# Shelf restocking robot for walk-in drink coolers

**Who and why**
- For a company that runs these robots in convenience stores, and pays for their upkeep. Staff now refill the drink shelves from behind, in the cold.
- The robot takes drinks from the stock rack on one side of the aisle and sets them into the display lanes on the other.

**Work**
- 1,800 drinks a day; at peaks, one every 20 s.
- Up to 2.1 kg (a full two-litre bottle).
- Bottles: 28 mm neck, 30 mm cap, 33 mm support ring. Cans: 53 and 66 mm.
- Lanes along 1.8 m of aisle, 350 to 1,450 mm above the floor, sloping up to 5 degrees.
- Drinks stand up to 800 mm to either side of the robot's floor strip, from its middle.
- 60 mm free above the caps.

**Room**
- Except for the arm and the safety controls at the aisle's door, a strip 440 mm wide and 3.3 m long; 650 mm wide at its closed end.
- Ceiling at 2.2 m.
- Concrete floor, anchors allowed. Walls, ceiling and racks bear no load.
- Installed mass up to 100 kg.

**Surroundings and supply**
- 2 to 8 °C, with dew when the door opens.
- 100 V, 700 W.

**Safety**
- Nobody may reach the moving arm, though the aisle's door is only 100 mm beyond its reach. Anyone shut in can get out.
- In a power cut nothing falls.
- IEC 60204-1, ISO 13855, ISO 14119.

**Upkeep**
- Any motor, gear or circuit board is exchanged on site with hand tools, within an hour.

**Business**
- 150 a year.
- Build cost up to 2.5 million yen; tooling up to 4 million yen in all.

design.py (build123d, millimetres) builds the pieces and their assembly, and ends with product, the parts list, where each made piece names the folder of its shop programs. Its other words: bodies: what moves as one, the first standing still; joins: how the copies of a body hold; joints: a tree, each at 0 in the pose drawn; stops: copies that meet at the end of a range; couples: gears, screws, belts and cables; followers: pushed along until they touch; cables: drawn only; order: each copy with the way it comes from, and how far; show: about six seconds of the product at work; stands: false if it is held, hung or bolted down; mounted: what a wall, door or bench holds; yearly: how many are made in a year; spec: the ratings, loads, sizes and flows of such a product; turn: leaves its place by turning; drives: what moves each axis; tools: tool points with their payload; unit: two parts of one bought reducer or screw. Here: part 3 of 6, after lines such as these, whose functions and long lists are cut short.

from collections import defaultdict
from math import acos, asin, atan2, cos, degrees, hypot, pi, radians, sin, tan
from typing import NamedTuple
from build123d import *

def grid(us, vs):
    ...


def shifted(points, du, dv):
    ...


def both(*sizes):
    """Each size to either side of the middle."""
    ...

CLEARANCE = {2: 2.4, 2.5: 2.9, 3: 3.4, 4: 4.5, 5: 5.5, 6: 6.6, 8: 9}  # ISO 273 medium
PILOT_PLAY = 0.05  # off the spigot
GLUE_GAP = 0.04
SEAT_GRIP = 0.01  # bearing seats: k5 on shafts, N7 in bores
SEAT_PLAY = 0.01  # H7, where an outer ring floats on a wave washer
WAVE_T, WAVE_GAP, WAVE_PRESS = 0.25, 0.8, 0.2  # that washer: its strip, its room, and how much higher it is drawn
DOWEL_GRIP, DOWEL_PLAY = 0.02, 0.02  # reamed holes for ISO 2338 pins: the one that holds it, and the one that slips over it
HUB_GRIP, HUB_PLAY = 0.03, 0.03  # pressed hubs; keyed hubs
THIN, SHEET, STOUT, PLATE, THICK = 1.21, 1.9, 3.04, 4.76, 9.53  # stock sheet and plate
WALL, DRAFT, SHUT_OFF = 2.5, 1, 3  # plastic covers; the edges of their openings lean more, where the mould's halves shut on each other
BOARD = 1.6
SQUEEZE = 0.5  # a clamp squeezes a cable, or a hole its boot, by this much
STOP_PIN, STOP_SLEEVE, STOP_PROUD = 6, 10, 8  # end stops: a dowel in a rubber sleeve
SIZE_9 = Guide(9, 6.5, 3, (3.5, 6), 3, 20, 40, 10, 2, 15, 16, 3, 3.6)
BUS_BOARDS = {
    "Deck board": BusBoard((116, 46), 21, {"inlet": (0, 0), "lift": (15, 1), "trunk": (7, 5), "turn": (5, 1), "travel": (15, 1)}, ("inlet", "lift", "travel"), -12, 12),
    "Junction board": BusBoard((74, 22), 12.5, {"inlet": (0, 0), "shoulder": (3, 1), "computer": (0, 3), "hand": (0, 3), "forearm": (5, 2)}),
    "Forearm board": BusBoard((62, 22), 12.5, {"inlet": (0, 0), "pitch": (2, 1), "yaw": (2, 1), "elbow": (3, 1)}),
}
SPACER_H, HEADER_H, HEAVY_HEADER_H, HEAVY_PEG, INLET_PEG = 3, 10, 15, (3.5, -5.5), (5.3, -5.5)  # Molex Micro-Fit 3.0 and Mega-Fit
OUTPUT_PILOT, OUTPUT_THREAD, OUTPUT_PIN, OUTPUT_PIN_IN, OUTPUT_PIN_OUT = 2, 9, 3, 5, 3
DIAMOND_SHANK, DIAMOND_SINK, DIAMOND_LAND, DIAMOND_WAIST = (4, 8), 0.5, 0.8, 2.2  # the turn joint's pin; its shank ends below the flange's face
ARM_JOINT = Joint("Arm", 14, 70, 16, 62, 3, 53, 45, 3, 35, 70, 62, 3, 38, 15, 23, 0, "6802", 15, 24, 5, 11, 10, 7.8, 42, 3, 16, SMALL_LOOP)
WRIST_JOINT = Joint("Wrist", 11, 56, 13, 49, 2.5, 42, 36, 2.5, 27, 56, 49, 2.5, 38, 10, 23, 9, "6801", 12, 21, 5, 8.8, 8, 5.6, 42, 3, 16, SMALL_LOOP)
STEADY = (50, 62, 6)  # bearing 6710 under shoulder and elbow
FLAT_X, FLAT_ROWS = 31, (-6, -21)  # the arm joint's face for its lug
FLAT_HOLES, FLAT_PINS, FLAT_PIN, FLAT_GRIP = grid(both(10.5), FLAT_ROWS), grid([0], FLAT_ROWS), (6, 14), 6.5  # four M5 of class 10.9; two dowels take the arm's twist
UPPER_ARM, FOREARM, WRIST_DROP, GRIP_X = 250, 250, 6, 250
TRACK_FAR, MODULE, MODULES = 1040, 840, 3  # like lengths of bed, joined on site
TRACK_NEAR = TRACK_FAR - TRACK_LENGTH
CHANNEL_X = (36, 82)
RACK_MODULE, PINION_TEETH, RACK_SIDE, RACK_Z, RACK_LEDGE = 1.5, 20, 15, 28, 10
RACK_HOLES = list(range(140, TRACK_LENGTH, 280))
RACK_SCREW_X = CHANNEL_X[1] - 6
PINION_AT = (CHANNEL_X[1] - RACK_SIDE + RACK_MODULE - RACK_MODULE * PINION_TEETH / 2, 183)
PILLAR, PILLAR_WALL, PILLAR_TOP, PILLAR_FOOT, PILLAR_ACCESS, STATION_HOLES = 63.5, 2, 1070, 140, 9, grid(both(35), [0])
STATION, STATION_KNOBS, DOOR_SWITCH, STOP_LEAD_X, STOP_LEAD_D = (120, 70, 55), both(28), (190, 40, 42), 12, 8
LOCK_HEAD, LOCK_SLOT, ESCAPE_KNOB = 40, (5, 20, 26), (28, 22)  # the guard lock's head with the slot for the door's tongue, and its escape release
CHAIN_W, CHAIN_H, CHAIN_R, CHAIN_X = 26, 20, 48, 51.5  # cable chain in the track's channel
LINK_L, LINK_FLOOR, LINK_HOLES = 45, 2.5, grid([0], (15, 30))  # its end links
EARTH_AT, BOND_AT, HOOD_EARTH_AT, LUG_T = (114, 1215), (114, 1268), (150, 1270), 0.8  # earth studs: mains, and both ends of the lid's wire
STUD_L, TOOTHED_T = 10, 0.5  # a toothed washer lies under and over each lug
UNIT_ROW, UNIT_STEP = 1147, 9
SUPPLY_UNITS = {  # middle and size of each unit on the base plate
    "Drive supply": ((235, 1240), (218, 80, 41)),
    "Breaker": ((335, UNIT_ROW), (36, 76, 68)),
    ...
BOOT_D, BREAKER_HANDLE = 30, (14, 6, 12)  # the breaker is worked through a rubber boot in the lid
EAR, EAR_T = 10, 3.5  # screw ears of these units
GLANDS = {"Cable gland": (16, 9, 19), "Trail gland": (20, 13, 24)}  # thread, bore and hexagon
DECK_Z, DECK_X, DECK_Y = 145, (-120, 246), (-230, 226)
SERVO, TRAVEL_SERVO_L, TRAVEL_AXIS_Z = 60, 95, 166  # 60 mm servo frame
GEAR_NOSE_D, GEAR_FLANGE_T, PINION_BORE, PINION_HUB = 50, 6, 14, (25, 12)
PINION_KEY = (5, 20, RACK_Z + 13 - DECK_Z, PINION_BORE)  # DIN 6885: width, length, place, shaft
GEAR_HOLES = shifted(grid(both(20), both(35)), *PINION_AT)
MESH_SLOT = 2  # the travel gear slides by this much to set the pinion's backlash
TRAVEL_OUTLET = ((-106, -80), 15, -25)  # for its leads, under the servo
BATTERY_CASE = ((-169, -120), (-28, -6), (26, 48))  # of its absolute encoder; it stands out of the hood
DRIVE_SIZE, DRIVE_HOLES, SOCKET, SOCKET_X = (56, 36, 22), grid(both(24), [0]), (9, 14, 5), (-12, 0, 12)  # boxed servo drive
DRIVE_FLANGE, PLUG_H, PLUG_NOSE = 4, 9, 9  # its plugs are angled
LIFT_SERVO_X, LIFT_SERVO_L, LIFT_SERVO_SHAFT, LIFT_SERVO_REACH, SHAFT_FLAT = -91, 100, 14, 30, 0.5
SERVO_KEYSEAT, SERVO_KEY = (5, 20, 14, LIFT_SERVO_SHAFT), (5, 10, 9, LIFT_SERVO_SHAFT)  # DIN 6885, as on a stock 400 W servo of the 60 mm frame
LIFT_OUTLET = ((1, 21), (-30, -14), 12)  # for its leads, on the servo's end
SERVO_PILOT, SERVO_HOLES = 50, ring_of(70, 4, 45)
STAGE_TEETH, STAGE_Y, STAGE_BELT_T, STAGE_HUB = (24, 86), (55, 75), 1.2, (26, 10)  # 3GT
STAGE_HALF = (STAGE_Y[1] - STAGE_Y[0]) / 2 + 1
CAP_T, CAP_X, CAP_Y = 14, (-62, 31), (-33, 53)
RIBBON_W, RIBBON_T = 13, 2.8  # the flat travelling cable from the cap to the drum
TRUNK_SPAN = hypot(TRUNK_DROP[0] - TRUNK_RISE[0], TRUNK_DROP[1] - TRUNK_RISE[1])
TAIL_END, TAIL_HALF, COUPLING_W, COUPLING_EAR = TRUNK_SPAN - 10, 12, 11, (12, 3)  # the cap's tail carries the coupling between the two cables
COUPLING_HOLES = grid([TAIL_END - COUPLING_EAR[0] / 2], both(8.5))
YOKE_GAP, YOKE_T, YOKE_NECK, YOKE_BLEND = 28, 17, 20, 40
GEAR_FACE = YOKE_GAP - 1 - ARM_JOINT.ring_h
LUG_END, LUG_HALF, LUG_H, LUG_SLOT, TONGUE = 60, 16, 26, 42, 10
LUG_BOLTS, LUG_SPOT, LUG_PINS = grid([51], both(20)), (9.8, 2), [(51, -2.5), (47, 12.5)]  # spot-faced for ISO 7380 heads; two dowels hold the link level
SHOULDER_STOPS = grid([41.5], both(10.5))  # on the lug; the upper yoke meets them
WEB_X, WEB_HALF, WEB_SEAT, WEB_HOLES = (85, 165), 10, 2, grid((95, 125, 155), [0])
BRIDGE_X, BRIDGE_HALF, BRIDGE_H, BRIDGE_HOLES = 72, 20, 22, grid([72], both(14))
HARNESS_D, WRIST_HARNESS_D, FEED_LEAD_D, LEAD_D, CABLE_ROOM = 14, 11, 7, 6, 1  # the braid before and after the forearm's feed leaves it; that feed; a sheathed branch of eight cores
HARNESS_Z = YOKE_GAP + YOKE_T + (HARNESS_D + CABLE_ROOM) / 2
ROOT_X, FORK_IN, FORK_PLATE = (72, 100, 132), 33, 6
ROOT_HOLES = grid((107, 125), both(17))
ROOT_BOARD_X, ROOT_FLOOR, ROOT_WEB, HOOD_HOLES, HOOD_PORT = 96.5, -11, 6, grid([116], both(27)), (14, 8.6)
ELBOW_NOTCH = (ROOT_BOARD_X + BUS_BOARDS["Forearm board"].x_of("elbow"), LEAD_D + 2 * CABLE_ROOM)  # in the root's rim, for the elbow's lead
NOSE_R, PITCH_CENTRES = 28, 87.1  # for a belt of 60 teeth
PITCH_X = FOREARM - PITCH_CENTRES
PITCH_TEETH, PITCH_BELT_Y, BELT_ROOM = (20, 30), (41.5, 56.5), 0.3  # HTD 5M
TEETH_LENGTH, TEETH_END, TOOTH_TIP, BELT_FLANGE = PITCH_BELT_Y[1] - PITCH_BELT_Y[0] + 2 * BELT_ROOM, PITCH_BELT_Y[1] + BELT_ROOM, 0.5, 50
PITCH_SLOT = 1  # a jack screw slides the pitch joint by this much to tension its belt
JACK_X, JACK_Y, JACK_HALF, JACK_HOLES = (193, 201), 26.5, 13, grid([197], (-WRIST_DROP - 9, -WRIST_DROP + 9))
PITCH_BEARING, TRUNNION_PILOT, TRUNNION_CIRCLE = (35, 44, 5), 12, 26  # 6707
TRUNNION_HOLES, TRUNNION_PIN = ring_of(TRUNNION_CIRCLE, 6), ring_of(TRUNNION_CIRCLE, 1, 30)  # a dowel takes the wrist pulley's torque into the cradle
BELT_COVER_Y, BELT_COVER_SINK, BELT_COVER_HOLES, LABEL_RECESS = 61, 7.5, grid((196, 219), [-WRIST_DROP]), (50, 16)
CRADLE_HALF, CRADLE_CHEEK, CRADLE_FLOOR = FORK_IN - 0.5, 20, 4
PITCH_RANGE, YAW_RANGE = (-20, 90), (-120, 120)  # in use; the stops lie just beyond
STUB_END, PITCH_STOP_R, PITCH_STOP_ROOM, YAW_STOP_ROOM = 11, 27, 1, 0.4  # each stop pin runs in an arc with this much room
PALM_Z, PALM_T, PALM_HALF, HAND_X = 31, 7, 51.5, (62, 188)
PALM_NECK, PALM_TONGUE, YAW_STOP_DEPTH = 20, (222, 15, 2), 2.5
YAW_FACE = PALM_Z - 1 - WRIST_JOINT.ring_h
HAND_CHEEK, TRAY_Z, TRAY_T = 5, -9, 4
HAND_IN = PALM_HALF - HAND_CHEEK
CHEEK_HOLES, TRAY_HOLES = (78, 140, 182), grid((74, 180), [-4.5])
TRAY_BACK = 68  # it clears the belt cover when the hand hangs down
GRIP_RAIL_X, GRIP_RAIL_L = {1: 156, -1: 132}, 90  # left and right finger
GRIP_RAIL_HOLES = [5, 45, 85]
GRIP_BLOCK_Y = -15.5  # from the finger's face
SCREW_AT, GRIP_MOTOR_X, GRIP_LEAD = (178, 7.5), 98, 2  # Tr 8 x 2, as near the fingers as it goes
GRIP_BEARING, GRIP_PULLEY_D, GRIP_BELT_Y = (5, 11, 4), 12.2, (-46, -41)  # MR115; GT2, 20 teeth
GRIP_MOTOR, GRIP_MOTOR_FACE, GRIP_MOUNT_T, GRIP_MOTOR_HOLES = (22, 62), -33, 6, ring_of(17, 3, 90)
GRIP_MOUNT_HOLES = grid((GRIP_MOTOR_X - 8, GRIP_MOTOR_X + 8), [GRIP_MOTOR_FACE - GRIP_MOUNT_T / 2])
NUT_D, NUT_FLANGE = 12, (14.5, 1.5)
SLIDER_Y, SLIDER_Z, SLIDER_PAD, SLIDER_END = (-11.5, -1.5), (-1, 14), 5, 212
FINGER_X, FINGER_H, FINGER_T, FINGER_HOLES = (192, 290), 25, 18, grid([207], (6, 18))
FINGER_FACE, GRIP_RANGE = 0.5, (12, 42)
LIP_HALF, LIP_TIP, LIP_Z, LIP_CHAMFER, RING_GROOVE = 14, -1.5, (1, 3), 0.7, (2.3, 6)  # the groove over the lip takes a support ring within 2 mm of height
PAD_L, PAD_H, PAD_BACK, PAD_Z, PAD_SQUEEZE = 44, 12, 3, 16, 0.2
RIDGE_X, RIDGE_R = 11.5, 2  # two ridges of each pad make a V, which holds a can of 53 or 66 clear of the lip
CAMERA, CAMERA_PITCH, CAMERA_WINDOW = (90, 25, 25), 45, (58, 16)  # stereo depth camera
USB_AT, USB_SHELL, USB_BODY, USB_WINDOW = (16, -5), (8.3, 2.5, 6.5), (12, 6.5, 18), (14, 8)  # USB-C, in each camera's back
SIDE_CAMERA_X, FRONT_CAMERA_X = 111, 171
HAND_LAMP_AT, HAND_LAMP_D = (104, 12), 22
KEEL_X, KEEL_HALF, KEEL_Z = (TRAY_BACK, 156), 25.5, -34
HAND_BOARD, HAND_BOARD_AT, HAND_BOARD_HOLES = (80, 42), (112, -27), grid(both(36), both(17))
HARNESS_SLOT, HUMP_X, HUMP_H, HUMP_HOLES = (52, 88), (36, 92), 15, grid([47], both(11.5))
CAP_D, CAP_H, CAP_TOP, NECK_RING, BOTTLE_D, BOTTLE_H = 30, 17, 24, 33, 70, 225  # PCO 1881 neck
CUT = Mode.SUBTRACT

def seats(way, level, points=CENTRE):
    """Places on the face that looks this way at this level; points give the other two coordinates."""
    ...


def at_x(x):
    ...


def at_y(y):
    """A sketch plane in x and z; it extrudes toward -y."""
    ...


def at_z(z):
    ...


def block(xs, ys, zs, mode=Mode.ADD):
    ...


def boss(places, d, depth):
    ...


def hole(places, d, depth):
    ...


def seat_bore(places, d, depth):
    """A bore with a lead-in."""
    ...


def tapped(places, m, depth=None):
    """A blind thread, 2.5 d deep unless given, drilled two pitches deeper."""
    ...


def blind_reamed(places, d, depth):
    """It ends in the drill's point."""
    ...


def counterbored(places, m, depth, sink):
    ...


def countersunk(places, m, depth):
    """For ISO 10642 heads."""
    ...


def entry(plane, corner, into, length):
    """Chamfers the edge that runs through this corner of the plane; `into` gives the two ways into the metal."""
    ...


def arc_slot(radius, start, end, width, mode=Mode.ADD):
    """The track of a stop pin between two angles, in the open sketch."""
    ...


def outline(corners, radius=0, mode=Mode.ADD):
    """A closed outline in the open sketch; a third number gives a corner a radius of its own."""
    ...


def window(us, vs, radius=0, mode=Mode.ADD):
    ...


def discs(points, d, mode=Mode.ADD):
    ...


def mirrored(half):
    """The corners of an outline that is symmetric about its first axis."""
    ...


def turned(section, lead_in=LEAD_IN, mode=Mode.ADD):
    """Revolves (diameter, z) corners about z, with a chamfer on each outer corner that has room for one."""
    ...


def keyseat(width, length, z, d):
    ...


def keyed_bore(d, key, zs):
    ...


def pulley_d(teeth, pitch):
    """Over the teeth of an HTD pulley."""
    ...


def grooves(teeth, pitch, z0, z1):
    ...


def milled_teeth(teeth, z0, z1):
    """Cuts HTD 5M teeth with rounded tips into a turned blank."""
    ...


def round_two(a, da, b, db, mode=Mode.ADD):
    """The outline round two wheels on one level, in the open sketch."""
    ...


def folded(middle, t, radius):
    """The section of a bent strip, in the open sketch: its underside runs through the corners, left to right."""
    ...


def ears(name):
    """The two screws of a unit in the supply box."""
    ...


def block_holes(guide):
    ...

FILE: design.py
# ---------------------------------------------------------------- arm
def make_lug():
    """It is bolted and dowelled to an arm joint's flat, and takes the tongue of the bracket or the forearm."""
    back, foot = ARM_JOINT.d / 2 + 0.5, (GEAR_FACE - ARM_JOINT.length + 0.5, GEAR_FACE - 0.5)
    with BuildPart() as part:
        block((back, LUG_END), both(LUG_HALF), both(LUG_H))
        block((FLAT_X, back), both(LUG_HALF), foot)
        block((LUG_SLOT, LUG_END), both(TONGUE / 2), both(LUG_H), CUT)
        counterbored(seats("+x", LUG_END, shifted(FLAT_HOLES, 0, GEAR_FACE)), 5, LUG_END - FLAT_X, LUG_END - FLAT_X - FLAT_GRIP)
        hole(seats("-x", FLAT_X, shifted(FLAT_PINS, 0, GEAR_FACE)), FLAT_PIN[0] + DOWEL_PLAY, LUG_SLOT - FLAT_X)
        for side in (1, -1):
            entry(at_z(-LUG_H), (LUG_END, side * TONGUE / 2), (-1, side), 2 * LUG_H)
        hole(seats("+y", LUG_HALF, LUG_BOLTS), CLEARANCE[5], LUG_HALF)
        hole(seats("+y", LUG_HALF, LUG_BOLTS), *LUG_SPOT)
        hole(seats("-y", -LUG_HALF, LUG_BOLTS), 5, LUG_HALF)
        hole(seats("+y", LUG_HALF, LUG_PINS), 4 - DOWEL_GRIP, 2 * LUG_HALF)
        blind_reamed(seats("+z", LUG_H, SHOULDER_STOPS), STOP_PIN - DOWEL_GRIP, STOP_PROUD + 1)
    return part.part


def yoke_plate():
    """What both plates share; z = 0 is the inner face."""
    with BuildSketch() as plan:
        discs([(0, 0), (UPPER_ARM, 0)], ARM_JOINT.d)
        window((0, UPPER_ARM), both(YOKE_NECK))
        fillet([v for v in plan.vertices() if abs(abs(v.Y) - YOKE_NECK) < 1e-6], YOKE_BLEND)
    extrude(plan.sketch, YOKE_T)
    block((WEB_X[0] - PILOT_PLAY, WEB_X[1] + PILOT_PLAY), both(YOKE_NECK), (0, WEB_SEAT), CUT)
    with BuildSketch() as pockets:
        window((42, 64), both(YOKE_NECK - 4), 7)
        window((WEB_X[1] + 5, UPPER_ARM - 42), both(YOKE_NECK - 4), 7)
    extrude(pockets.sketch, YOKE_T - 3, mode=CUT)
    counterbored(seats("+z", YOKE_T, WEB_HOLES), 5, YOKE_T, 5.5)


def make_upper_yoke():
    j, axes = ARM_JOINT, [(0, 0), (UPPER_ARM, 0)]
    with BuildPart() as part:
        yoke_plate()
        seat_bore(seats("-z", 0, axes), j.output_d + PILOT_PLAY, OUTPUT_PILOT)
        hole(seats("+z", YOKE_T, axes), 26, YOKE_T)
        counterbored(seats("+z", YOKE_T, [p for x, y in axes for p in shifted(j.output_holes, x, y)]), 3, YOKE_T, 5)
        hole(seats("+z", YOKE_T, [p for x, y in axes for p in shifted(j.output_pin, x, y)]), OUTPUT_PIN - DOWEL_GRIP, YOKE_T)
        tapped(seats("+z", YOKE_T, BRIDGE_HOLES), 3)
    return part.part


def make_lower_yoke():
    """The gears locate the joints along their axes, so the steady bearings float here on wave washers."""
    axes, deep = [(0, 0), (UPPER_ARM, 0)], -ARM_JOINT.bottom - GEAR_FACE - YOKE_GAP
    with BuildPart() as part:
        yoke_plate()
        seat_bore(seats("-z", 0, axes), STEADY[1] + SEAT_PLAY, deep + WAVE_GAP)
        hole(seats("-z", 0, axes), STEADY[1] - 4, YOKE_T - 3)
    return part.part


def make_web():
    half = YOKE_GAP + WEB_SEAT
    with BuildPart() as part:
        block(WEB_X, both(WEB_HALF), both(half))
        for face in (WEB_HALF, -2):
            with BuildSketch(at_y(face)):
                window((WEB_X[0] + 5, WEB_X[1] - 5), both(half - 18), 7)
            extrude(amount=WEB_HALF - 2, mode=CUT)
        tapped(seats("+z", half, WEB_HOLES) + seats("-z", -half, WEB_HOLES), 5)
    return part.part


def make_cable_bridge():
    """It holds the harness on the upper arm, and lets it slide."""
    with BuildPart() as part:
        with BuildSketch(at_x(BRIDGE_X - 7)):
            outline([(-BRIDGE_HALF, 0), (BRIDGE_HALF, 0), (BRIDGE_HALF, BRIDGE_H, 6), (-BRIDGE_HALF, BRIDGE_H, 6)])
            window(both(9), (-5, HARNESS_D + 2 * CABLE_ROOM), 4, CUT)
        extrude(amount=14)
        counterbored(seats("+z", BRIDGE_H, BRIDGE_HOLES), 3, BRIDGE_H, BRIDGE_H - 6)
    return part.part


def root_plan(inset=0):
    neck, flare, end = ROOT_X
    return mirrored([(LUG_END + inset, LUG_HALF - inset, 0), (neck, LUG_HALF - inset, 10), (flare, FORK_IN - inset, 0), (end - inset, FORK_IN - inset, 0)])


def make_forearm_root():
    pocket = mirrored([(LUG_END + 4, 12.5), (ROOT_X[0] + 8, 12.5), (ROOT_X[1] - 2, 20), (ROOT_X[2] - 3, 20)])
    board = shifted(BUS_BOARDS["Forearm board"].holes, ROOT_BOARD_X, 0)
    with BuildPart() as part:
        with BuildSketch(at_z(-LUG_H)):
            outline(root_plan())
        extrude(amount=2 * LUG_H)
        block((LUG_SLOT + 0.5, LUG_END), both((TONGUE - PILOT_PLAY) / 2), both(LUG_H))
        for z, depth in ((ROOT_FLOOR, LUG_H - ROOT_FLOOR), (-LUG_H, LUG_H + ROOT_FLOOR - ROOT_WEB)):
            with BuildSketch(at_z(z)):
                outline(pocket, 6.5)
            extrude(amount=depth, mode=CUT)
        at, wide = ELBOW_NOTCH
        block((at - wide / 2, at + wide / 2), (-FORK_IN, 0), (LUG_H - wide, LUG_H), CUT)
        hole(seats("+z", ROOT_FLOOR, board), 2.5, ROOT_WEB)
        hole(seats("+y", TONGUE, LUG_PINS), 4 + DOWEL_PLAY, 2 * TONGUE)
        hole(seats("+y", TONGUE, LUG_BOLTS), CLEARANCE[5], 2 * TONGUE)
        tapped(seats("+y", FORK_IN, ROOT_HOLES) + seats("-y", -FORK_IN, ROOT_HOLES), 4, 8.5)
        tapped(seats("+z", LUG_H, HOOD_HOLES), 3)
    return part.part


def make_forearm_hood():
    """It closes the root's pocket and carries the harness; z = 0 is its rim."""
    neck, flare, end = ROOT_X
    crest, eye = HARNESS_Z - LUG_H, HARNESS_D / 2 + 3
    with BuildPart() as part:
        with BuildSketch():
            outline(root_plan())
        extrude(amount=1.6)
        for inset, mode in ((0, Mode.ADD), (2, CUT)):
            sections = []
            for x, half, high in ((neck + 3 + inset, 11, crest - 10), (flare - 6, 16, crest - 7.5), (end - 2 - inset, 23, crest - 10.5)):
                with BuildSketch(at_x(x), mode=Mode.PRIVATE) as section:
                    outline([(inset - half, 0), (half - inset, 0), (half - inset, high - inset, 7 - inset), (inset - half, high - inset, 7 - inset)])
                sections.append(section.sketch)
            loft(sections, mode=mode)
        with BuildSketch(at_x(flare - 12)):  # the eye, into which the harness is pressed from above
            outline([(-eye, crest - 9), (eye, crest - 9), (eye, crest + eye, eye - 1), (-eye, crest + eye, eye - 1)])
            discs([(0, crest)], HARNESS_D + CABLE_ROOM, CUT)
            window(both(0.35 * HARNESS_D), (crest, crest + eye), mode=CUT)
        extrude(amount=12)
        with BuildSketch(at_z(4)):  # its branch to the forearm board
            with Locations((flare + 10.5, 0)):
                SlotOverall(20, FEED_LEAD_D + 2 * CABLE_ROOM)
        extrude(amount=crest, mode=CUT)
        with BuildSketch(at_x(end)):  # it is set down over the leads to the wrist's joints
            with Locations(*grid(both(HOOD_PORT[0]), [0])):
                SlotCenterToCenter(2 * HOOD_PORT[1], LEAD_D + 3 * CABLE_ROOM, rotation=90)
        extrude(amount=-6, mode=CUT)
        hole(seats("+z", 1.6, HOOD_HOLES), CLEARANCE[3], 1.6)
    return part.part


def fork_plate(side):
    """What both side plates of the forearm share."""
    nose, out = (FOREARM, -WRIST_DROP), side * (FORK_IN + FORK_PLATE)
    way = "+y" if side > 0 else "-y"
    with BuildSketch(at_y(max(out, side * FORK_IN))) as shape:
        outline([(ROOT_X[1], LUG_H, 3), (ROOT_X[1], -LUG_H, 3), (ROOT_X[1] + 16, -WRIST_DROP - NOSE_R, 20), (FOREARM, -WRIST_DROP - NOSE_R), (FOREARM, NOSE_R - WRIST_DROP),
                 (PITCH_X, NOSE_R - WRIST_DROP, 60), (ROOT_X[2], LUG_H, 60)])
        discs([nose], 2 * NOSE_R)
    extrude(shape.sketch, FORK_PLATE)
    seat_bore(seats(way, out, [nose]), PITCH_BEARING[1] - SEAT_GRIP, PITCH_BEARING[2])
    hole(seats(way, out, [nose]), PITCH_BEARING[1] - 3, FORK_PLATE)
    hole(seats(way, out, ROOT_HOLES), CLEARANCE[4], FORK_PLATE)


PITCH_RING_HOLES = [(PITCH_X - x, -WRIST_DROP + z) for x, z in WRIST_JOINT.ring_holes]
PITCH_STOP = seats("-y", -FORK_IN - FORK_PLATE, [(FOREARM - PITCH_STOP_R, -WRIST_DROP)])


def make_drive_plate():
    out = FORK_IN + FORK_PLATE
    with BuildPart() as part:
        fork_plate(1)
        hole(seats("+y", out, [(PITCH_X, -WRIST_DROP)]), WRIST_JOINT.output_d + PITCH_SLOT + 0.6, FORK_PLATE)
        with BuildSketch(at_y(out)):
            with Locations(*PITCH_RING_HOLES):
                SlotCenterToCenter(PITCH_SLOT, CLEARANCE[2.5])
        extrude(amount=FORK_PLATE, mode=CUT)
        hole(seats("+y", out, BELT_COVER_HOLES), 3, FORK_PLATE)
        hole(seats("+y", out, JACK_HOLES), CLEARANCE[3], FORK_PLATE)
    return part.part


def make_jack_block():
    """Its set screw pushes the pitch joint back until the belt is tight."""
    height = 11
    with BuildPart() as part:
        block(JACK_X, (FORK_IN - height, FORK_IN), (-WRIST_DROP - JACK_HALF, JACK_HALF - WRIST_DROP))
        hole(seats("+y", FORK_IN, JACK_HOLES), 3, height)
        hole(seats("+x", JACK_X[1], [(JACK_Y, -WRIST_DROP)]), 4, JACK_X[1] - JACK_X[0])
    return part.part


def make_idle_plate():
    with BuildPart() as part:
        fork_plate(-1)
        with BuildSketch(at_y(-FORK_IN)):  # lightening window
            with Locations((PITCH_X + 12, -WRIST_DROP)):
                SlotOverall(80, 30)
        extrude(amount=FORK_PLATE, mode=CUT)
        hole(PITCH_STOP, STOP_PIN - DOWEL_GRIP, FORK_PLATE)
    return part.part


def make_belt_cover():
    plate, ends = FORK_IN + FORK_PLATE, ((PITCH_X, -WRIST_DROP), (FOREARM, -WRIST_DROP))
    with BuildPart() as part:
        with BuildSketch(at_y(BELT_COVER_Y)):
            round_two(ends[0], 2 * NOSE_R, ends[1], 2 * NOSE_R)
        extrude(amount=BELT_COVER_Y - plate)
        fillet(part.faces().sort_by(Axis.Y)[-1].edges(), 2)
        with BuildSketch(at_y(BELT_COVER_Y - 2)):
            round_two(ends[0], 2 * (NOSE_R - WALL), ends[1], 2 * (NOSE_R - WALL))
        extrude(amount=BELT_COVER_Y - plate, mode=CUT)
        boss(seats("+y", BELT_COVER_Y, BELT_COVER_HOLES), 9, BELT_COVER_Y - plate)
        with BuildSketch(at_y(BELT_COVER_Y)):  # recess for the warning label
            with Locations(((PITCH_X + FOREARM) / 2, -WRIST_DROP)):
                SlotOverall(*LABEL_RECESS)
        extrude(amount=0.5, mode=CUT)
        counterbored(seats("+y", BELT_COVER_Y, BELT_COVER_HOLES), 3, BELT_COVER_Y - plate, BELT_COVER_SINK)
        hole(seats("+y", BELT_COVER_Y, ends[1:]), 36, 2)
        hole(seats("-y", plate, PITCH_RING_HOLES), 7.5, 3)
    return part.part


def make_drive_pulley():
    """z = 0 is its face on the pitch joint's output."""
    j = WRIST_JOINT
    d, pilot, end = pulley_d(PITCH_TEETH[0], 5), j.flex_d + 3 - PILOT_PLAY, TEETH_END - FORK_IN - j.rise
    with BuildPart() as part:
        turned([(16, -1.2), (pilot, -1.2), (pilot, 0), (j.output_d, 0), (j.output_d, 3), (d, 3), (d, end), (16, end)])
        milled_teeth(PITCH_TEETH[0], end - TEETH_LENGTH, end)
        hole(seats("+z", 3, j.output_pin), OUTPUT_PIN - DOWEL_GRIP, 3)
        hole(seats("+z", 3, j.output_holes), CLEARANCE[2.5], 3)
    return part.part


def trunnion(rim):
    """z = 0 is its face on the cradle; the rim's (diameter, z) corners begin beyond the bearing."""
    seat, race, pilot, end = PITCH_BEARING[0] + SEAT_GRIP, FORK_IN + FORK_PLATE - CRADLE_HALF, TRUNNION_PILOT - PILOT_PLAY, rim[-1][1]
    turned([(8, -2), (pilot, -2), (pilot, 0), (seat, 0), (seat, race), (seat + 3, race), (seat + 3, race + 1), (rim[0][0], race + 1), *rim, (8, end)])


def make_wrist_pulley():
    d, end = pulley_d(PITCH_TEETH[1], 5), TEETH_END - CRADLE_HALF
    with BuildPart() as part:
        trunnion([(BELT_FLANGE, end - TEETH_LENGTH), (d, end - TEETH_LENGTH), (d, end)])
        milled_teeth(PITCH_TEETH[1], end - TEETH_LENGTH, end)
        hole(seats("+z", end, TRUNNION_HOLES), CLEARANCE[3], end)
        blind_reamed(seats("-z", 0, TRUNNION_PIN), OUTPUT_PIN + DOWEL_PLAY, OUTPUT_PIN_IN)
    return part.part


def make_pulley_flange():
    """It goes on the wrist pulley after the belt."""
    with BuildPart() as part:
        with BuildSketch():
            Circle(BELT_FLANGE / 2)
            Circle(4, mode=CUT)
            discs(TRUNNION_HOLES, CLEARANCE[3], CUT)
        extrude(amount=THIN)
    return part.part


def make_wrist_stub():
    """The ends of the notch in its rim meet the pitch stop."""
    with BuildPart() as part:
        trunnion([(2 * NOSE_R, STUB_END)])
        with BuildSketch():
            arc_slot(PITCH_STOP_R, 180 + PITCH_RANGE[0], 180 + PITCH_RANGE[1], STOP_SLEEVE + 2 * PITCH_STOP_ROOM)
        extrude(amount=STUB_END, mode=CUT)
        counterbored(seats("+z", STUB_END, TRUNNION_HOLES), 3, STUB_END, 3.2)
    return part.part


CRADLE_PIN = [seats("+y", CRADLE_HALF)[0] * Pos(*p, 0) for p in TRUNNION_PIN]


def make_cradle():
    """It swings between the forearm's plates and carries the yaw joint."""
    j = WRIST_JOINT
    floor = YAW_FACE + j.bottom
    with BuildPart() as part:
        with BuildSketch(at_z(floor - CRADLE_FLOOR)):
            outline(mirrored([(-j.d / 2 - 2, 14), (-CRADLE_CHEEK, CRADLE_HALF, 0), (CRADLE_CHEEK, CRADLE_HALF, 0), (j.d / 2 + 2, 14)]), 8)
        extrude(amount=CRADLE_FLOOR + 3)
        with BuildSketch(at_y(CRADLE_HALF)):
            outline([(-CRADLE_CHEEK, floor), (CRADLE_CHEEK, floor), (CRADLE_CHEEK, CRADLE_CHEEK - 1, 16), (-CRADLE_CHEEK, CRADLE_CHEEK - 1, 16)])
        extrude(amount=2 * CRADLE_HALF)
        block(both(j.d), both(CRADLE_CHEEK + 1), (floor + 3, CRADLE_CHEEK), CUT)
        hole(seats("+z", CRADLE_CHEEK), j.d + 0.3, CRADLE_CHEEK - floor)
        hole(seats("+z", floor), 30, CRADLE_FLOOR)
        hole(seats("+z", floor, j.cover_holes), CLEARANCE[2.5], CRADLE_FLOOR)
        for way, side in (("+y", 1), ("-y", -1)):
            hole(seats(way, side * CRADLE_HALF), TRUNNION_PILOT, 12)
            hole(seats(way, side * CRADLE_HALF, TRUNNION_HOLES), 3, 12)
        hole(CRADLE_PIN, OUTPUT_PIN - DOWEL_GRIP, 12)
    return part.part


# ---------------------------------------------------------------- hand
def grip_rail_holes(side):
    return [(GRIP_RAIL_X[side], side * (HAND_IN - 0.5 - y)) for y in GRIP_RAIL_HOLES]


PALM_CHEEK_HOLES = grid(CHEEK_HOLES, both(PALM_HALF - HAND_CHEEK / 2))


def make_palm():
    """The bright plate on the yaw joint, from which the hand hangs; z = 0 is its underside."""
    j, (x0, x1), (tongue, tongue_half, tongue_t) = WRIST_JOINT, HAND_X, PALM_TONGUE
    with BuildPart() as part:
        with BuildSketch() as plan:
            outline(mirrored([(0, PALM_NECK), (x0 - 8, PALM_NECK, 8), (x0, PALM_HALF, 3), (x1, PALM_HALF, 3), (x1, tongue_half, 7), (tongue, tongue_half, 8)]))
            Circle(j.d / 2 - 2)
            fillet([v for v in plan.vertices() if abs(abs(v.Y) - PALM_NECK) < 1e-6 and v.X < j.d / 2], 12)
        extrude(amount=PALM_T)
        block((x1 + 7, tongue), both(PALM_HALF), (tongue_t, PALM_T), CUT)
        with BuildSketch():
            with Locations((sum(HARNESS_SLOT) / 2, 0)):
                SlotOverall(HARNESS_SLOT[1] - HARNESS_SLOT[0], WRIST_HARNESS_D + 2 * CABLE_ROOM)
        extrude(amount=PALM_T, mode=CUT)
        seat_bore(seats("-z", 0), j.output_d + PILOT_PLAY, OUTPUT_PILOT)
        with BuildSketch():  # its ends meet the yaw stop
            arc_slot(j.ring_circle / 2, 180 + YAW_RANGE[0], 180 + YAW_RANGE[1], OUTPUT_PIN + 2 * YAW_STOP_ROOM)
        extrude(amount=YAW_STOP_DEPTH, mode=CUT)
        hole(seats("+z", PALM_T, j.output_pin), OUTPUT_PIN - DOWEL_GRIP, PALM_T)
        hole(seats("+z", PALM_T, j.output_holes + PALM_CHEEK_HOLES), CLEARANCE[2.5], PALM_T)
        hole(seats("+z", PALM_T, GRIP_MOUNT_HOLES), CLEARANCE[3], PALM_T)
        hole(seats("+z", PALM_T, grip_rail_holes(1) + grip_rail_holes(-1) + HUMP_HOLES), 3, PALM_T)
    return part.part

def make_hand_cheek(side):
    way, inward, out = ("+y", "-y", PALM_HALF) if side > 0 else ("-y", "+y", -PALM_HALF)
    with BuildPart() as part:
        with BuildSketch(at_y(max(out, side * HAND_IN))):
            outline([(HAND_X[0] + 2, PALM_Z), (HAND_X[0] + 2, TRAY_Z, 3), (HAND_X[1] - 2, TRAY_Z, 3), (HAND_X[1] - 2, PALM_Z)])
        extrude(amount=HAND_CHEEK)
        seat_bore(seats(inward, side * HAND_IN, [SCREW_AT]), GRIP_BEARING[1] - SEAT_GRIP, GRIP_BEARING[2])
        hole(seats(way, out, [SCREW_AT]), GRIP_BEARING[1] - 2.5, HAND_CHEEK)
        hole(seats(way, out, [HAND_LAMP_AT]), HAND_LAMP_D + 0.1, HAND_CHEEK)
        hole(seats(way, out, TRAY_HOLES), CLEARANCE[3], HAND_CHEEK)
        tapped(seats("+z", PALM_Z, [p for p in PALM_CHEEK_HOLES if p[1] * side > 0]), 2.5)
    return part.part


def make_left_cheek():
    return make_hand_cheek(1)


def make_right_cheek():
    return make_hand_cheek(-1)


def make_motor_mount():
    at = (GRIP_MOTOR_X, SCREW_AT[1])
    with BuildPart() as part:
        with BuildSketch(at_y(GRIP_MOTOR_FACE)):
            outline([(at[0] - 13, PALM_Z), (at[0] - 13, at[1] - 11, 6), (at[0] + 13, at[1] - 11, 6), (at[0] + 13, PALM_Z)])
        extrude(amount=GRIP_MOUNT_T)
        hole(seats("+y", GRIP_MOTOR_FACE, [at]), 10.1, GRIP_MOUNT_T)
        counterbored(seats("-y", GRIP_MOTOR_FACE - GRIP_MOUNT_T, shifted(GRIP_MOTOR_HOLES, *at)), 2, GRIP_MOUNT_T, 2.5)
        tapped(seats("+z", PALM_Z, GRIP_MOUNT_HOLES), 3)
    return part.part


def slider_holes(side, row):
    return grid([GRIP_RAIL_X[side] + x for x in both(SIZE_9.across / 2)], [side * (GRIP_BLOCK_Y + row * SIZE_9.along / 2)])


def make_slider(side):
    """y = 0 is the face of its finger's pad. The two sliders pass each other on rails of their own."""
    (low, high), rail, top = SLIDER_Z, GRIP_RAIL_X[side], PALM_Z - SIZE_9.height
    ys, way = [side * y for y in SLIDER_Y], "+y" if side > 0 else "-y"
    pad, neck = (rail - SIZE_9.across / 2 - 4, rail + SIZE_9.across / 2 + 4), HAND_X[1] - 2
    nut, corner = SCREW_AT[0], 2.5
    ridge = [(pad[1], high + 2, corner)] if side > 0 else [(nut - 5, high + 2, 4), (nut - 9.5, high, corner), (pad[1], high, corner)]
    with BuildPart() as part:
        with BuildSketch(at_y(max(ys))):
            outline([(pad[0], low, 1), (SLIDER_END, low, 2), (SLIDER_END, FINGER_H, 2), (neck, FINGER_H, 1), (neck, high + 2, corner), *ridge, (pad[1], top), (pad[0], top)])
        extrude(amount=SLIDER_Y[1] - SLIDER_Y[0])
        block(pad, (ys[0], side * (GRIP_BLOCK_Y - 12)), (top - SLIDER_PAD, top))
        hole(seats("+z", top, slider_holes(side, 1) + slider_holes(side, -1)), CLEARANCE[3], top - low)
        hole(seats(way, ys[1], [SCREW_AT]), NUT_D + GLUE_GAP, 10)
        hole(seats(way, ys[1], [SCREW_AT]), NUT_FLANGE[0] + 0.5, NUT_FLANGE[1])
        hole(seats(way, ys[1], FINGER_HOLES), 3, 10)
    return part.part


def make_left_slider():
    return make_slider(1)


def make_right_slider():
    return make_slider(-1)


def make_left_finger():
    """y = 0 is where the cap meets its pad. The hand comes in 1 mm low, so that the chamfered lip goes under the bottle's support ring."""
    (root, tip), face, (under, ring), c = FINGER_X, FINGER_FACE, LIP_Z, LIP_CHAMFER
    with BuildPart() as part:
        with BuildSketch():
            outline([(root, SLIDER_Y[1]), (SLIDER_END, SLIDER_Y[1]), (SLIDER_END + 4, face), (tip - 12, face), (tip, face + 3, 1), (tip, face + 6, 1), (root + 30, FINGER_T, 30), (root, FINGER_T, 3)])
        extrude(amount=FINGER_H)
        with BuildSketch(at_y(FINGER_T + 1)):
            outline([(root, 0), (tip - 10, 0, 6), (tip, 7, 3), (tip, FINGER_H - 7, 3), (tip - 10, FINGER_H, 6), (root, FINGER_H)])
        extrude(amount=FINGER_T + 5, mode=Mode.INTERSECT)
        with BuildSketch(at_x(GRIP_X - LIP_HALF)):
            outline([(face, 0), (LIP_TIP, under), (LIP_TIP, ring - c), (LIP_TIP + c, ring), (face, ring)])
        extrude(amount=2 * LIP_HALF)
        block((GRIP_X - LIP_HALF - 1, tip), (0, RING_GROOVE[0]), (ring, ring + RING_GROOVE[1]), CUT)
        block([GRIP_X + x for x in both(PAD_L / 2 + 0.3)], (0, PAD_BACK), (ring + RING_GROOVE[1], PAD_Z + PAD_H / 2), CUT)
        counterbored(seats("+y", FINGER_T, FINGER_HOLES), 3, FINGER_T - SLIDER_Y[1], FINGER_T - SLIDER_Y[1] - 9)
    return part.part


def make_right_finger():
    with BuildPart() as part:
        add(make_left_finger())
        mirror(about=Plane.XZ, mode=Mode.REPLACE)
    return part.part


def make_pad():
    """A round seat for the cap between two ridges; y = 0 is where the cap meets it."""
    seat = CAP_D / 2 - PAD_SQUEEZE
    crest = (seat + RIDGE_R) * cos(asin(RIDGE_X / (seat + RIDGE_R))) - CAP_D / 2
    with BuildPart() as part:
        with BuildSketch():
            outline([(-PAD_L / 2, PAD_BACK), (-PAD_L / 2, 0), (-RIDGE_X - RIDGE_R, 0), (-RIDGE_X - RIDGE_R, crest), (-RIDGE_X, crest), (0, -CAP_D / 2),
                     (RIDGE_X, crest), (RIDGE_X + RIDGE_R, crest), (RIDGE_X + RIDGE_R, 0), (PAD_L / 2, 0), (PAD_L / 2, PAD_BACK)])
            discs([(0, -CAP_D / 2)], 2 * seat, CUT)
            discs(grid(both(RIDGE_X), [crest]), 2 * RIDGE_R)
        extrude(amount=PAD_H / 2, both=True)
    return part.part


CAMERA_PLACES = [Pos(FRONT_CAMERA_X, 0, TRAY_Z) * Rot(0, 0, -90)] + [Pos(SIDE_CAMERA_X, side * (PALM_HALF - CAMERA[1] / 2), TRAY_Z) * Rot(0, 0, 90 - 90 * side) for side in (1, -1)]
CAMERA_HOLES = [tuple((place * Pos(x, 0, 0)).position)[:2] for place in CAMERA_PLACES for x in both(CAMERA_PITCH / 2)]
USB_SEAT = seats("-y", -CAMERA[1] / 2, [USB_AT])[0]


def usb_shell(place, mode=Mode.ADD):
    with BuildSketch(Plane(place)) as shell:
        SlotOverall(*USB_SHELL[:2])
    extrude(shell.sketch, -USB_SHELL[2], mode=mode)


def make_hand_tray():
    """Floor and back of the hand; the cameras hang from it, and the board lies in its keel."""
    x0, x1, floor, (bx, bz) = TRAY_BACK, HAND_X[1], TRAY_Z + TRAY_T, HAND_BOARD_AT
    with BuildPart() as part:
        block((x0, x1 - 2), both(HAND_IN), (TRAY_Z, floor))
        block((x0, x0 + WALL), both(HAND_IN), (floor, PALM_Z - 0.3))
        block((x0, x0 + WALL), both(WRIST_HARNESS_D / 2 + CABLE_ROOM), (PALM_Z - 5, PALM_Z), CUT)
        with BuildSketch(at_z(KEEL_Z)):
            window(KEEL_X, both(KEEL_HALF), 3)
        extrude(amount=TRAY_Z - KEEL_Z)
        block((KEEL_X[0] + WALL, KEEL_X[1] - WALL), both(KEEL_HALF - WALL), (KEEL_Z + 2, floor), CUT)
        for x, z in TRAY_HOLES:
            for way, side in (("+y", 1), ("-y", -1)):
                block((x - 5, x + 5), (side * HAND_IN, side * (HAND_IN - 5)), (floor, z + 4.5))
                hole(seats(way, side * HAND_IN, [(x, z)]), 4, 5)  # heat-set inserts
        boss(seats("+z", bz, shifted(HAND_BOARD_HOLES, bx, 0)), 7, bz - KEEL_Z - 1)
        hole(seats("+z", bz, shifted(HAND_BOARD_HOLES, bx, 0)), 3.5, 5.5)  # heat-set inserts
        counterbored(seats("+z", floor, CAMERA_HOLES), 3, TRAY_T, 1.8)
        for place in CAMERA_PLACES:  # the cameras are plugged in from inside the keel
            with Locations(place * USB_SEAT):
                Box(*USB_WINDOW, 4 * WALL + 1, mode=CUT)
    return part.part


def make_hump():
    """It leads the harness into the hand; z = 0 is its rim."""
    x0, x1 = HUMP_X
    with BuildPart() as part:
        with BuildSketch(at_y(8.5)):
            outline([(x0, 0), (x1, 0), (x1 - 22, HUMP_H, 14), (x0, HUMP_H)])
        extrude(amount=17)
        fillet([e for e in part.edges() if abs(e.center().Y) > 8 and e.center().Z > 1 and e.center().X > x0 + 1], 4)
        with BuildSketch():
            outline(mirrored([(x0, 8), (x0 + 6, 15.5), (x0 + 18, 15.5), (x1, 9)]), 2)
        extrude(amount=2)
        with BuildSketch(at_y((WRIST_HARNESS_D + CABLE_ROOM) / 2)):
            outline([(x0, 0), (x1 - 5, 0), (x1 - 23, HUMP_H - 2.5, 14), (x0, HUMP_H - 2.5)])
        extrude(amount=WRIST_HARNESS_D + CABLE_ROOM, mode=CUT)
        hole(seats("+z", 2, HUMP_HOLES), CLEARANCE[3], 2)
    return part.part


# ---------------------------------------------------------------- boards
def make_bus_board(name):
    """The bus comes in, and each branch leaves by a fused header of its own."""
    b = BUS_BOARDS[name]
    with BuildPart() as part:
        with BuildSketch():
            RectangleRounded(*b.size, 2)
            discs(b.holes, 2.7, CUT)
            for port in b.heavy:
                discs(shifted([INLET_PEG if port == "inlet" else HEAVY_PEG], b.x_of(port), b.heavy_row), 3, CUT)
        extrude(amount=BOARD)
    return part.part


def make_hand_board():
    """It drives the grip motor and both lamps."""
    with BuildPart() as part:
        with BuildSketch():
            RectangleRounded(*HAND_BOARD, 2)
            discs(HAND_BOARD_HOLES, 2.7, CUT)
        extrude(amount=BOARD)
    return part.part


# ---------------------------------------------------------------- bought parts
def make_screw(kind, m, length):
    """ISO 4762 cap, ISO 7380 button and ISO 10642 flat head screws, and ISO 4026 set screws."""
    shank = [(0, -length), (0.76 * m, -length), (m, 0.12 * m - length)]
    if kind == "Cap":
        head = {2: 3.8, 2.5: 4.5, 3: 5.5, 4: 7, 5: 8.5, 6: 10}[m]
        section, top, key = [(m, 0), (head, 0), (head, 0.9 * m), (0.9 * head, m), (0, m)], m, 0.8 * m
    elif kind == "Button":
        section, top, key = [(m, 0), (1.9 * m, 0), (1.9 * m, 0.08 * m), (1.55 * m, 0.36 * m), (0.8 * m, 0.55 * m), (0, 0.55 * m)], 0.55 * m, 0.62 * m
    elif kind == "Set":
        section, top, key = [(m, 0), (0, 0)], 0, 0.5 * m
    else:
        section, top, key = [(m, -0.62 * m), (2.24 * m, 0), (0, 0)], 0, 0.62 * m
    with BuildPart() as part:
        turned(shank + section, 0)
        with BuildSketch(at_z(top)):
            RegularPolygon(key / 2, 6, major_radius=False)
        extrude(amount=-0.4 * m, mode=CUT)
    return part.part


def make_sleeve(bore, d, z0, z1):
    with BuildPart() as part:
        turned([(bore, z0), (d, z0), (d, z1), (bore, z1)], 0)
    return part.part


def make_dowel(d, length):
    """ISO 2338."""
    with BuildPart() as part:
        turned([(0, 0), (d, 0), (d, length), (0, length)], 0.1 * d)
    return part.part


def make_diamond_pin():
    """Its head stands out of z = 0 and bears on two lands, toward +y and -y: it clocks the foot flange and leaves the centring to the pilot."""
    (d, length), neck, land = DIAMOND_SHANK, -DIAMOND_SINK, OUTPUT_PIN / 2 * cos(asin(DIAMOND_LAND / OUTPUT_PIN))
    with BuildPart() as part:
        turned([(0, neck - length), (d, neck - length), (d, neck), (OUTPUT_PIN, neck), (OUTPUT_PIN, OUTPUT_PIN_OUT), (0, OUTPUT_PIN_OUT)], 0.1 * OUTPUT_PIN)
        with BuildSketch(at_z(neck)):
            for side in (1, -1):
                outline(mirrored([(side * DIAMOND_LAND / 2, land), (side * OUTPUT_PIN, land)]) + [(side * DIAMOND_WAIST / 2, 0)])
        extrude(amount=OUTPUT_PIN_OUT - neck, mode=CUT)
    return part.part


def make_wave_washer(d):
    """It lies under a bearing's outer ring of this diameter."""
    r, crest = d / 2 - 0.2, WAVE_GAP + WAVE_PRESS - WAVE_T
    with BuildPart() as part:
        with BuildSketch(at_y(r)):
            folded([(k * r / 2, crest * (k % 2)) for k in range(-3, 4)], WAVE_T, WAVE_T)
        extrude(amount=2 * r)
        turned([(d - 2.6, 0), (2 * r - 0.1, 0), (2 * r - 0.1, 2), (d - 2.6, 2)], 0, Mode.INTERSECT)
    return part.part


def raceway(d, width):
    """The balls are drawn as one ridge in the inner ring's groove"""
    return [(d - deep, width / 2 + z) for deep, z in ((0, -0.7), (0.8, -0.5), (0.8, 0.5), (0, 0.7))]


def make_inner_ring(bore, d, width):
    race, edge = bore + 0.32 * (d - bore), 0.3
    with BuildPart() as part:
        turned([(bore, edge), (bore + 2 * edge, 0), (race, 0), *raceway(race, width), (race, width), (bore + 2 * edge, width), (bore, width - edge)], 0)
    return part.part


def make_outer_ring(bore, d, width):
    """With the balls and their shields."""
    gap, race, edge = bore + 0.32 * (d - bore) + 0.1, bore + 0.7 * (d - bore), 0.3
    with BuildPart() as part:
        turned([(gap, edge), (race, edge), (race, 0), (d - 2 * edge, 0), (d, edge), (d, width - edge), (d - 2 * edge, width), (race, width), (race, width - edge), (gap, width - edge),
                *raceway(gap, width)[::-1]], 0)
    return part.part


def rail_section(g, play=0):
    half, waist = g.rail_w / 2 + play, 0.4 * g.rail_w + play
    right = [(half, 0), (half, 0.42 * g.rail_h + play), (waist, 0.52 * g.rail_h + play), (waist, 0.66 * g.rail_h - play), (half, 0.76 * g.rail_h - play), (half, g.rail_h + play)]
    return right + [(-x, z) for x, z in reversed(right)]


def make_rail(g, length, holes):
    """From y = 0 along +y."""
    with BuildPart() as part:
        with BuildSketch(at_y(length)):
            outline(rail_section(g))
        extrude(amount=length)
        for d, depth in zip(g.rail_hole, (g.rail_h, g.rail_h - g.rail_web)):
            hole(seats("+z", g.rail_h, grid([0], holes)), d, depth)
    return part.part


def make_guide_block(g):
    with BuildPart() as part:
        with BuildSketch(at_y(g.block_l / 2)):
            window(both(g.block_w / 2), (g.skirt, g.height))
            outline(rail_section(g, 0.04), mode=CUT)
        extrude(amount=g.block_l)
        for end in (-1, 1):  # end caps with their seals
            block(both(g.block_w / 2), (end * g.block_l / 2, end * 0.37 * g.block_l), (g.height - 0.6, g.height), CUT)
        hole(seats("+z", g.height, block_holes(g)), g.screw, g.thread)
    return part.part


def make_rack():
    """Module 1.5, drawn to its pitch line."""
    with BuildPart() as part:
        block((CHANNEL_X[1] - RACK_SIDE + RACK_MODULE + 0.1, CHANNEL_X[1]), (TRACK_NEAR, TRACK_FAR), (RACK_Z, RACK_Z + RACK_SIDE))
        counterbored(seats("+z", RACK_Z + RACK_SIDE, [(RACK_SCREW_X, TRACK_NEAR + y) for y in RACK_HOLES]), 4, RACK_SIDE, 5)
    return part.part


PINION_SET = seats("+y", PINION_HUB[0] / 2, [(0, RACK_SIDE + PINION_HUB[1] / 2)])


def make_pinion():
    d, top = RACK_MODULE * PINION_TEETH, RACK_SIDE + PINION_HUB[1]
    with BuildPart() as part:
        turned([(0, 0), (d, 0), (d, RACK_SIDE), (PINION_HUB[0], RACK_SIDE), (PINION_HUB[0], top), (0, top)])
        keyed_bore(PINION_BORE, PINION_KEY[0], (0, top))
        hole(PINION_SET, 4, PINION_HUB[0] / 2)
    return part.part


NOSE_Z = RACK_Z + RACK_SIDE + 17 - DECK_Z


def make_travel_servo():
    """Servo and right-angle planetary gear; the origin is the output's axis on the deck."""
    axis, half = TRAVEL_AXIS_Z - DECK_Z, SERVO / 2
    with BuildPart() as part:
        with BuildSketch():
            RectangleRounded(SERVO - 1, 80, 4)
            with Locations(*shifted(GEAR_HOLES, -PINION_AT[0], -PINION_AT[1])):
                SlotCenterToCenter(MESH_SLOT, CLEARANCE[5], mode=CUT)
        extrude(amount=GEAR_FLANGE_T)
        block((-half - 1, half - 4), both(half), (0, axis + half))
        with BuildSketch(at_x(-half - 1)):
            with Locations((0, axis)):
                RectangleRounded(SERVO, SERVO, 5)
        extrude(amount=-TRAVEL_SERVO_L)
        block(TRAVEL_OUTLET[0], both(TRAVEL_OUTLET[1]), (TRAVEL_OUTLET[2], 0))
        block(*BATTERY_CASE)
        boss(seats("+z", 0), GEAR_NOSE_D, -NOSE_Z)
        hole(seats("-z", NOSE_Z), 20.1, 60)
    return part.part


def make_travel_shaft():
    with BuildPart() as part:
        turned([(0, RACK_Z - DECK_Z), (PINION_BORE, RACK_Z - DECK_Z), (PINION_BORE, NOSE_Z - 5), (20, NOSE_Z - 5), (20, NOSE_Z + 59.9), (0, NOSE_Z + 59.9)])
        keyseat(*PINION_KEY)
    return part.part


def make_lift_servo():
    """Its flange is z = 0, its shaft looks up."""
    with BuildPart() as part:
        with BuildSketch():
            RectangleRounded(SERVO, SERVO, 3)
        extrude(amount=-10)
        with BuildSketch(at_z(-10)):
            Rectangle(SERVO, SERVO)
            Rectangle(SERVO + 14, SERVO + 14, rotation=45, mode=Mode.INTERSECT)
        extrude(amount=10 - LIFT_SERVO_L)
        block(both(SERVO / 2), (0, SERVO / 2), (-LIFT_SERVO_L, 8 - LIFT_SERVO_L), CUT)  # the step for its lamp
        block(*LIFT_OUTLET[:2], (-LIFT_SERVO_L - LIFT_OUTLET[2], -LIFT_SERVO_L))
        boss(seats("+z", 3), SERVO_PILOT, 3)
        hole(seats("+z", 3), 30.1, 70)
        hole(seats("+z", 0, SERVO_HOLES), 4, 9)
    return part.part


def make_lift_rotor():
    with BuildPart() as part:
        turned([(0, -66.9), (30, -66.9), (30, 2), (LIFT_SERVO_SHAFT, 2), (LIFT_SERVO_SHAFT, LIFT_SERVO_REACH), (0, LIFT_SERVO_REACH)])
        keyseat(*SERVO_KEYSEAT)
    return part.part


def pulley_set(teeth, pitch):
    """The mouth of a keyed pulley's set screw."""
    return seats("-y", -pulley_d(teeth, pitch) / 2)


def make_pulley(teeth, pitch, half, bore, key=0, flange=0):
    d = pulley_d(teeth, pitch)
    with BuildPart() as part:
        Cylinder(d / 2, 2 * half)
        grooves(teeth, pitch, -half, half)
        if flange:
            boss(seats("+z", half) + seats("-z", -half), d + flange, 1)
        if key:
            keyed_bore(bore, key, both(half))
            hole(pulley_set(teeth, pitch), 4, d / 2)
        else:
            hole(seats("+z", half), bore, 2 * half)
    return part.part


def hub_screws(key_side, round_side):
    """On the servo pulley's hub: toward the key, and square to it."""
    z = -STAGE_HALF - STAGE_HUB[1] / 2
    return seats("+x", key_side, [(0, z)]) + seats("+y", round_side, [(0, z)])


def make_servo_pulley():
    """The key lies in the hub alone, which leaves a full 2.8 under the tooth roots."""
    hub_d, hub_l = STAGE_HUB
    with BuildPart() as part:
        add(make_pulley(STAGE_TEETH[0], 3, STAGE_HALF, LIFT_SERVO_SHAFT + HUB_PLAY, flange=4))
        boss(seats("+z", -STAGE_HALF), hub_d, hub_l)
        keyed_bore(LIFT_SERVO_SHAFT, SERVO_KEY[0], (-STAGE_HALF - hub_l, 0.5 - STAGE_HALF))
        hole(hub_screws(hub_d / 2, hub_d / 2), 4, hub_d / 2 - 3)
    return part.part


def make_belt(span, da, db, t, width):
    """From the first wheel along +x."""
    with BuildPart() as part:
        with BuildSketch():
            round_two((0, 0), da + 2 * t, (span, 0), db + 2 * t)
            round_two((0, 0), da, (span, 0), db, CUT)
        extrude(amount=width / 2, both=True)
    return part.part


def make_key(width, length):
    with BuildPart() as part:
        with BuildSketch(at_x(0)):
            SlotOverall(length, width, rotation=90)
        extrude(amount=width)
    return part.part


def make_servo_drive():
    length, width, height = DRIVE_SIZE
    with BuildPart() as part:
        block(both(length / 2), both(width / 2), (0, DRIVE_FLANGE))
        block(both(length / 2 - 9), both(width / 2), (DRIVE_FLANGE, height))
        with Locations(*seats("+z", height, grid(SOCKET_X, [0]))):
            plug_body(CUT)
        hole(seats("+z", DRIVE_FLANGE, DRIVE_HOLES), CLEARANCE[3], DRIVE_FLANGE)
    return part.part


def plug_body(mode=Mode.ADD):
    """What enters a drive's socket; a cut corner keys it."""
    (a, b), (c, d) = both(SOCKET[0] / 2), both(SOCKET[1] / 2)
    with BuildPart(mode=Mode.PRIVATE) as body:
        with BuildSketch():
            outline([(a, c), (b, c), (b, d - 2), (b - 2, d), (a, d)])
        extrude(amount=-SOCKET[2])
    add(body.part, mode=mode)


def make_plug():
    """Its lead leaves toward -y."""
    with BuildPart() as part:
        plug_body()
        block(both(SOCKET[0] / 2 + 1), (-PLUG_NOSE, SOCKET[1] / 2 + 1), (0, PLUG_H))
    return part.part


def make_chain_link():
    """An end link; the chain leaves toward -y, and both cables are tied to the teeth at its other end."""
    half = CHAIN_W / 2
    with BuildPart() as part:
        with BuildSketch(at_x(-half)):
            outline([(-CHAIN_H / 2, 0, 9), (LINK_L, 0), (LINK_L, LINK_FLOOR), (LINK_L - 10, LINK_FLOOR), (LINK_L - 20, CHAIN_H), (-CHAIN_H / 2, CHAIN_H, 9)])
        extrude(amount=CHAIN_W)
        block(both(half - 3), (-CHAIN_H, LINK_L), (LINK_FLOOR, CHAIN_H), CUT)
        block(both(half - 3), (-CHAIN_H, 5), (0, CHAIN_H), CUT)
        with Locations((0, LINK_L, 0)), GridLocations(8, 0, 3, 1):
            Box(2, 14, CHAIN_H, mode=CUT)
        hole(seats("+x", half, [(0, CHAIN_H / 2)]), 6, CHAIN_W)
        countersunk(seats("+z", LINK_FLOOR, LINK_HOLES), 3, LINK_FLOOR)
    return part.part


def make_earth_lug():
    with BuildPart() as part:
        with BuildSketch():
            Circle(4)
            window((0, 14), both(2.5))
            Circle(2.15, mode=CUT)
        extrude(amount=LUG_T)
        block((7, 14), both(2.5), (0, 4))
    return part.part


def make_toothed_washer():
    """DIN 6798 A 4.3, pressed flat."""
    with BuildPart() as part:
        with BuildSketch():
            Circle(4)
            Circle(2.15, mode=CUT)
            with PolarLocations(4, 12):
                Rectangle(1.6, 0.4, mode=CUT)
        extrude(amount=TOOTHED_T)
    return part.part


def make_earth_stud():
    with BuildPart() as part:
        turned([(0, 0), (4, 0), (4, STUD_L - 0.48), (3.1, STUD_L), (0, STUD_L)], 0)
    return part.part


def make_supply_unit(name):
    (x, y), (length, width, height) = SUPPLY_UNITS[name]
    holes = shifted(ears(name), -x, -y)
    with BuildPart() as part:
        with BuildSketch():
            with Locations(*holes):
                Rectangle(*((EAR, 18) if length > width else (18, EAR)))
            discs(holes, CLEARANCE[4], CUT)
        extrude(amount=EAR_T)
        block(both(length / 2), both(width / 2), (0, height))
        for side in (-1, 1):  # the steps of its terminals
            block(both(length / 2), (side * width / 2, side * (width / 2 - UNIT_STEP)), (0.7 * height, height), CUT)
        if name == "Breaker":
            block(both(BREAKER_HANDLE[0] / 2), both(BREAKER_HANDLE[1] / 2), (height, height + BREAKER_HANDLE[2]))
    return part.part


def make_spacer(length, stud, m=4, flats=7):
    with BuildPart() as part:
        with BuildSketch():
            RegularPolygon(flats / 2, 6, major_radius=False)
        extrude(amount=length)
        boss(seats("+z", 0), m, stud)
        hole(seats("+z", length), m, 10)
    return part.part


def make_nut(d, flats, height):
    with BuildPart() as part:
        with BuildSketch():
            RegularPolygon(flats / 2, 6, major_radius=False)
            Circle(d / 2, mode=CUT)
        extrude(amount=-height)
    return part.part


def make_gland(thread, bore, flats):
    """Its thread points down."""
    neck, dome = thread - 0.8, flats + 2
    with BuildPart() as part:
        turned([(bore, -8), (thread, -8), (thread, 0), (neck, 0), (neck, 5.5), (dome, 5.5), (dome, 19), (neck, 25), (bore, 25)], 0)
        with BuildSketch():
            RegularPolygon(flats / 2, 6, major_radius=False)
            Circle(bore / 2, mode=CUT)
        extrude(amount=3.5)
    return part.part


def make_trunk_gland():
    """Its slotted insert grips the travelling cable's moving end."""
    thread, _, flats = GLANDS["Trail gland"]
    with BuildPart() as part:
        add(make_gland(thread, RIBBON_T / 2, flats))
        with BuildSketch():
            SlotOverall(RIBBON_W, RIBBON_T)
        extrude(amount=2 * flats, both=True, mode=CUT)
    return part.part


def make_trunk_coupling():
    """The round trunk plugs into it from the cap's groove, and the flat cable is moulded into its underside. Both halves are drawn as one"""
    ear_l, ear_t = COUPLING_EAR
    with BuildPart() as part:
        with BuildSketch():
            outline(mirrored([(TAIL_END, COUPLING_W / 2), (TRUNK_SPAN + RIBBON_W / 2 + 1.5, COUPLING_W / 2, COUPLING_W / 2 - 0.5)]))
        extrude(amount=CAP_T + ear_t)
        with BuildSketch(at_z(CAP_T)):
            window((TAIL_END - ear_l, TAIL_END), both(TAIL_HALF), 2)
            discs(COUPLING_HOLES, CLEARANCE[3], CUT)
        extrude(amount=ear_t)
    return part.part


def make_breaker_boot():
    d = BOOT_D + 2 * SQUEEZE
    with BuildPart() as part:
        turned([(d - 4, -3), (d, -3), (d, 0), (d + 6, 0), (d + 6, 1.5), (d - 2, 3), (0, 3), (0, 1.5), (d - 4, 1.5)], 0)
    return part.part


def make_switch_box(size):
    """z = 0 is its back, and x points down."""
    with BuildPart() as part:
        with BuildSketch():
            RectangleRounded(*size[:2], 5)
        extrude(amount=size[2])
        fillet(part.faces().sort_by(Axis.Z)[-1].edges(), 2)
        hole(seats("-z", 0, STATION_HOLES), 4, 10)
    return part.part

def make_door_switch():
    """A spring bolts the door's tongue in its head; a solenoid frees it."""
    (length, width, height), (thin, wide, deep) = DOOR_SWITCH, LOCK_SLOT
    seam, middle = length / 2 - LOCK_HEAD, (length - LOCK_HEAD) / 2
    with BuildPart() as part:
        add(make_switch_box(DOOR_SWITCH))
        block((seam - 1, seam), both(width), (height - 1, height), CUT)
        block([middle + x for x in both(thin / 2)], (-width / 2, deep - width / 2), [height / 2 + z for z in both(wide / 2)], CUT)
        hole(seats("+z", height), ESCAPE_KNOB[0] / 2 + 0.1, 3)
        hole(seats("+z", height - 3), ESCAPE_KNOB[0] / 2 + 4.1, 3)
    return part.part


def make_escape_release():
    """Whoever is shut in frees the door with it, which also stops the robot."""
    d, height = ESCAPE_KNOB
    with BuildPart() as part:
        turned([(0, -6), (d / 2 + 4, -6), (d / 2 + 4, -3), (d / 2, -3), (d / 2, height - 7), (d, height - 7), (d, height), (0, height)], 1)
    return part.part


def make_stop_button():
    with BuildPart() as part:
        turned([(0, 0), (29, 0), (29, 9), (18, 9), (18, 16), (40, 16), (40, 22), (30, 27), (0, 29)], 0)
    return part.part


def make_reset_switch():
    """With its key, which staff take with them into the aisle."""
    with BuildPart() as part:
        turned([(0, 0), (29, 0), (29, 9), (18, 9), (18, 14), (0, 14)])
        block(both(10), both(1.2), (14, 32))
    return part.part


def make_buffer(d, length):
    with BuildPart() as part:
        turned([(0, -6), (6, -6), (6, 0), (d, 0), (d, length - 3), (d - 6, length), (0, length)], 0)
    return part.part
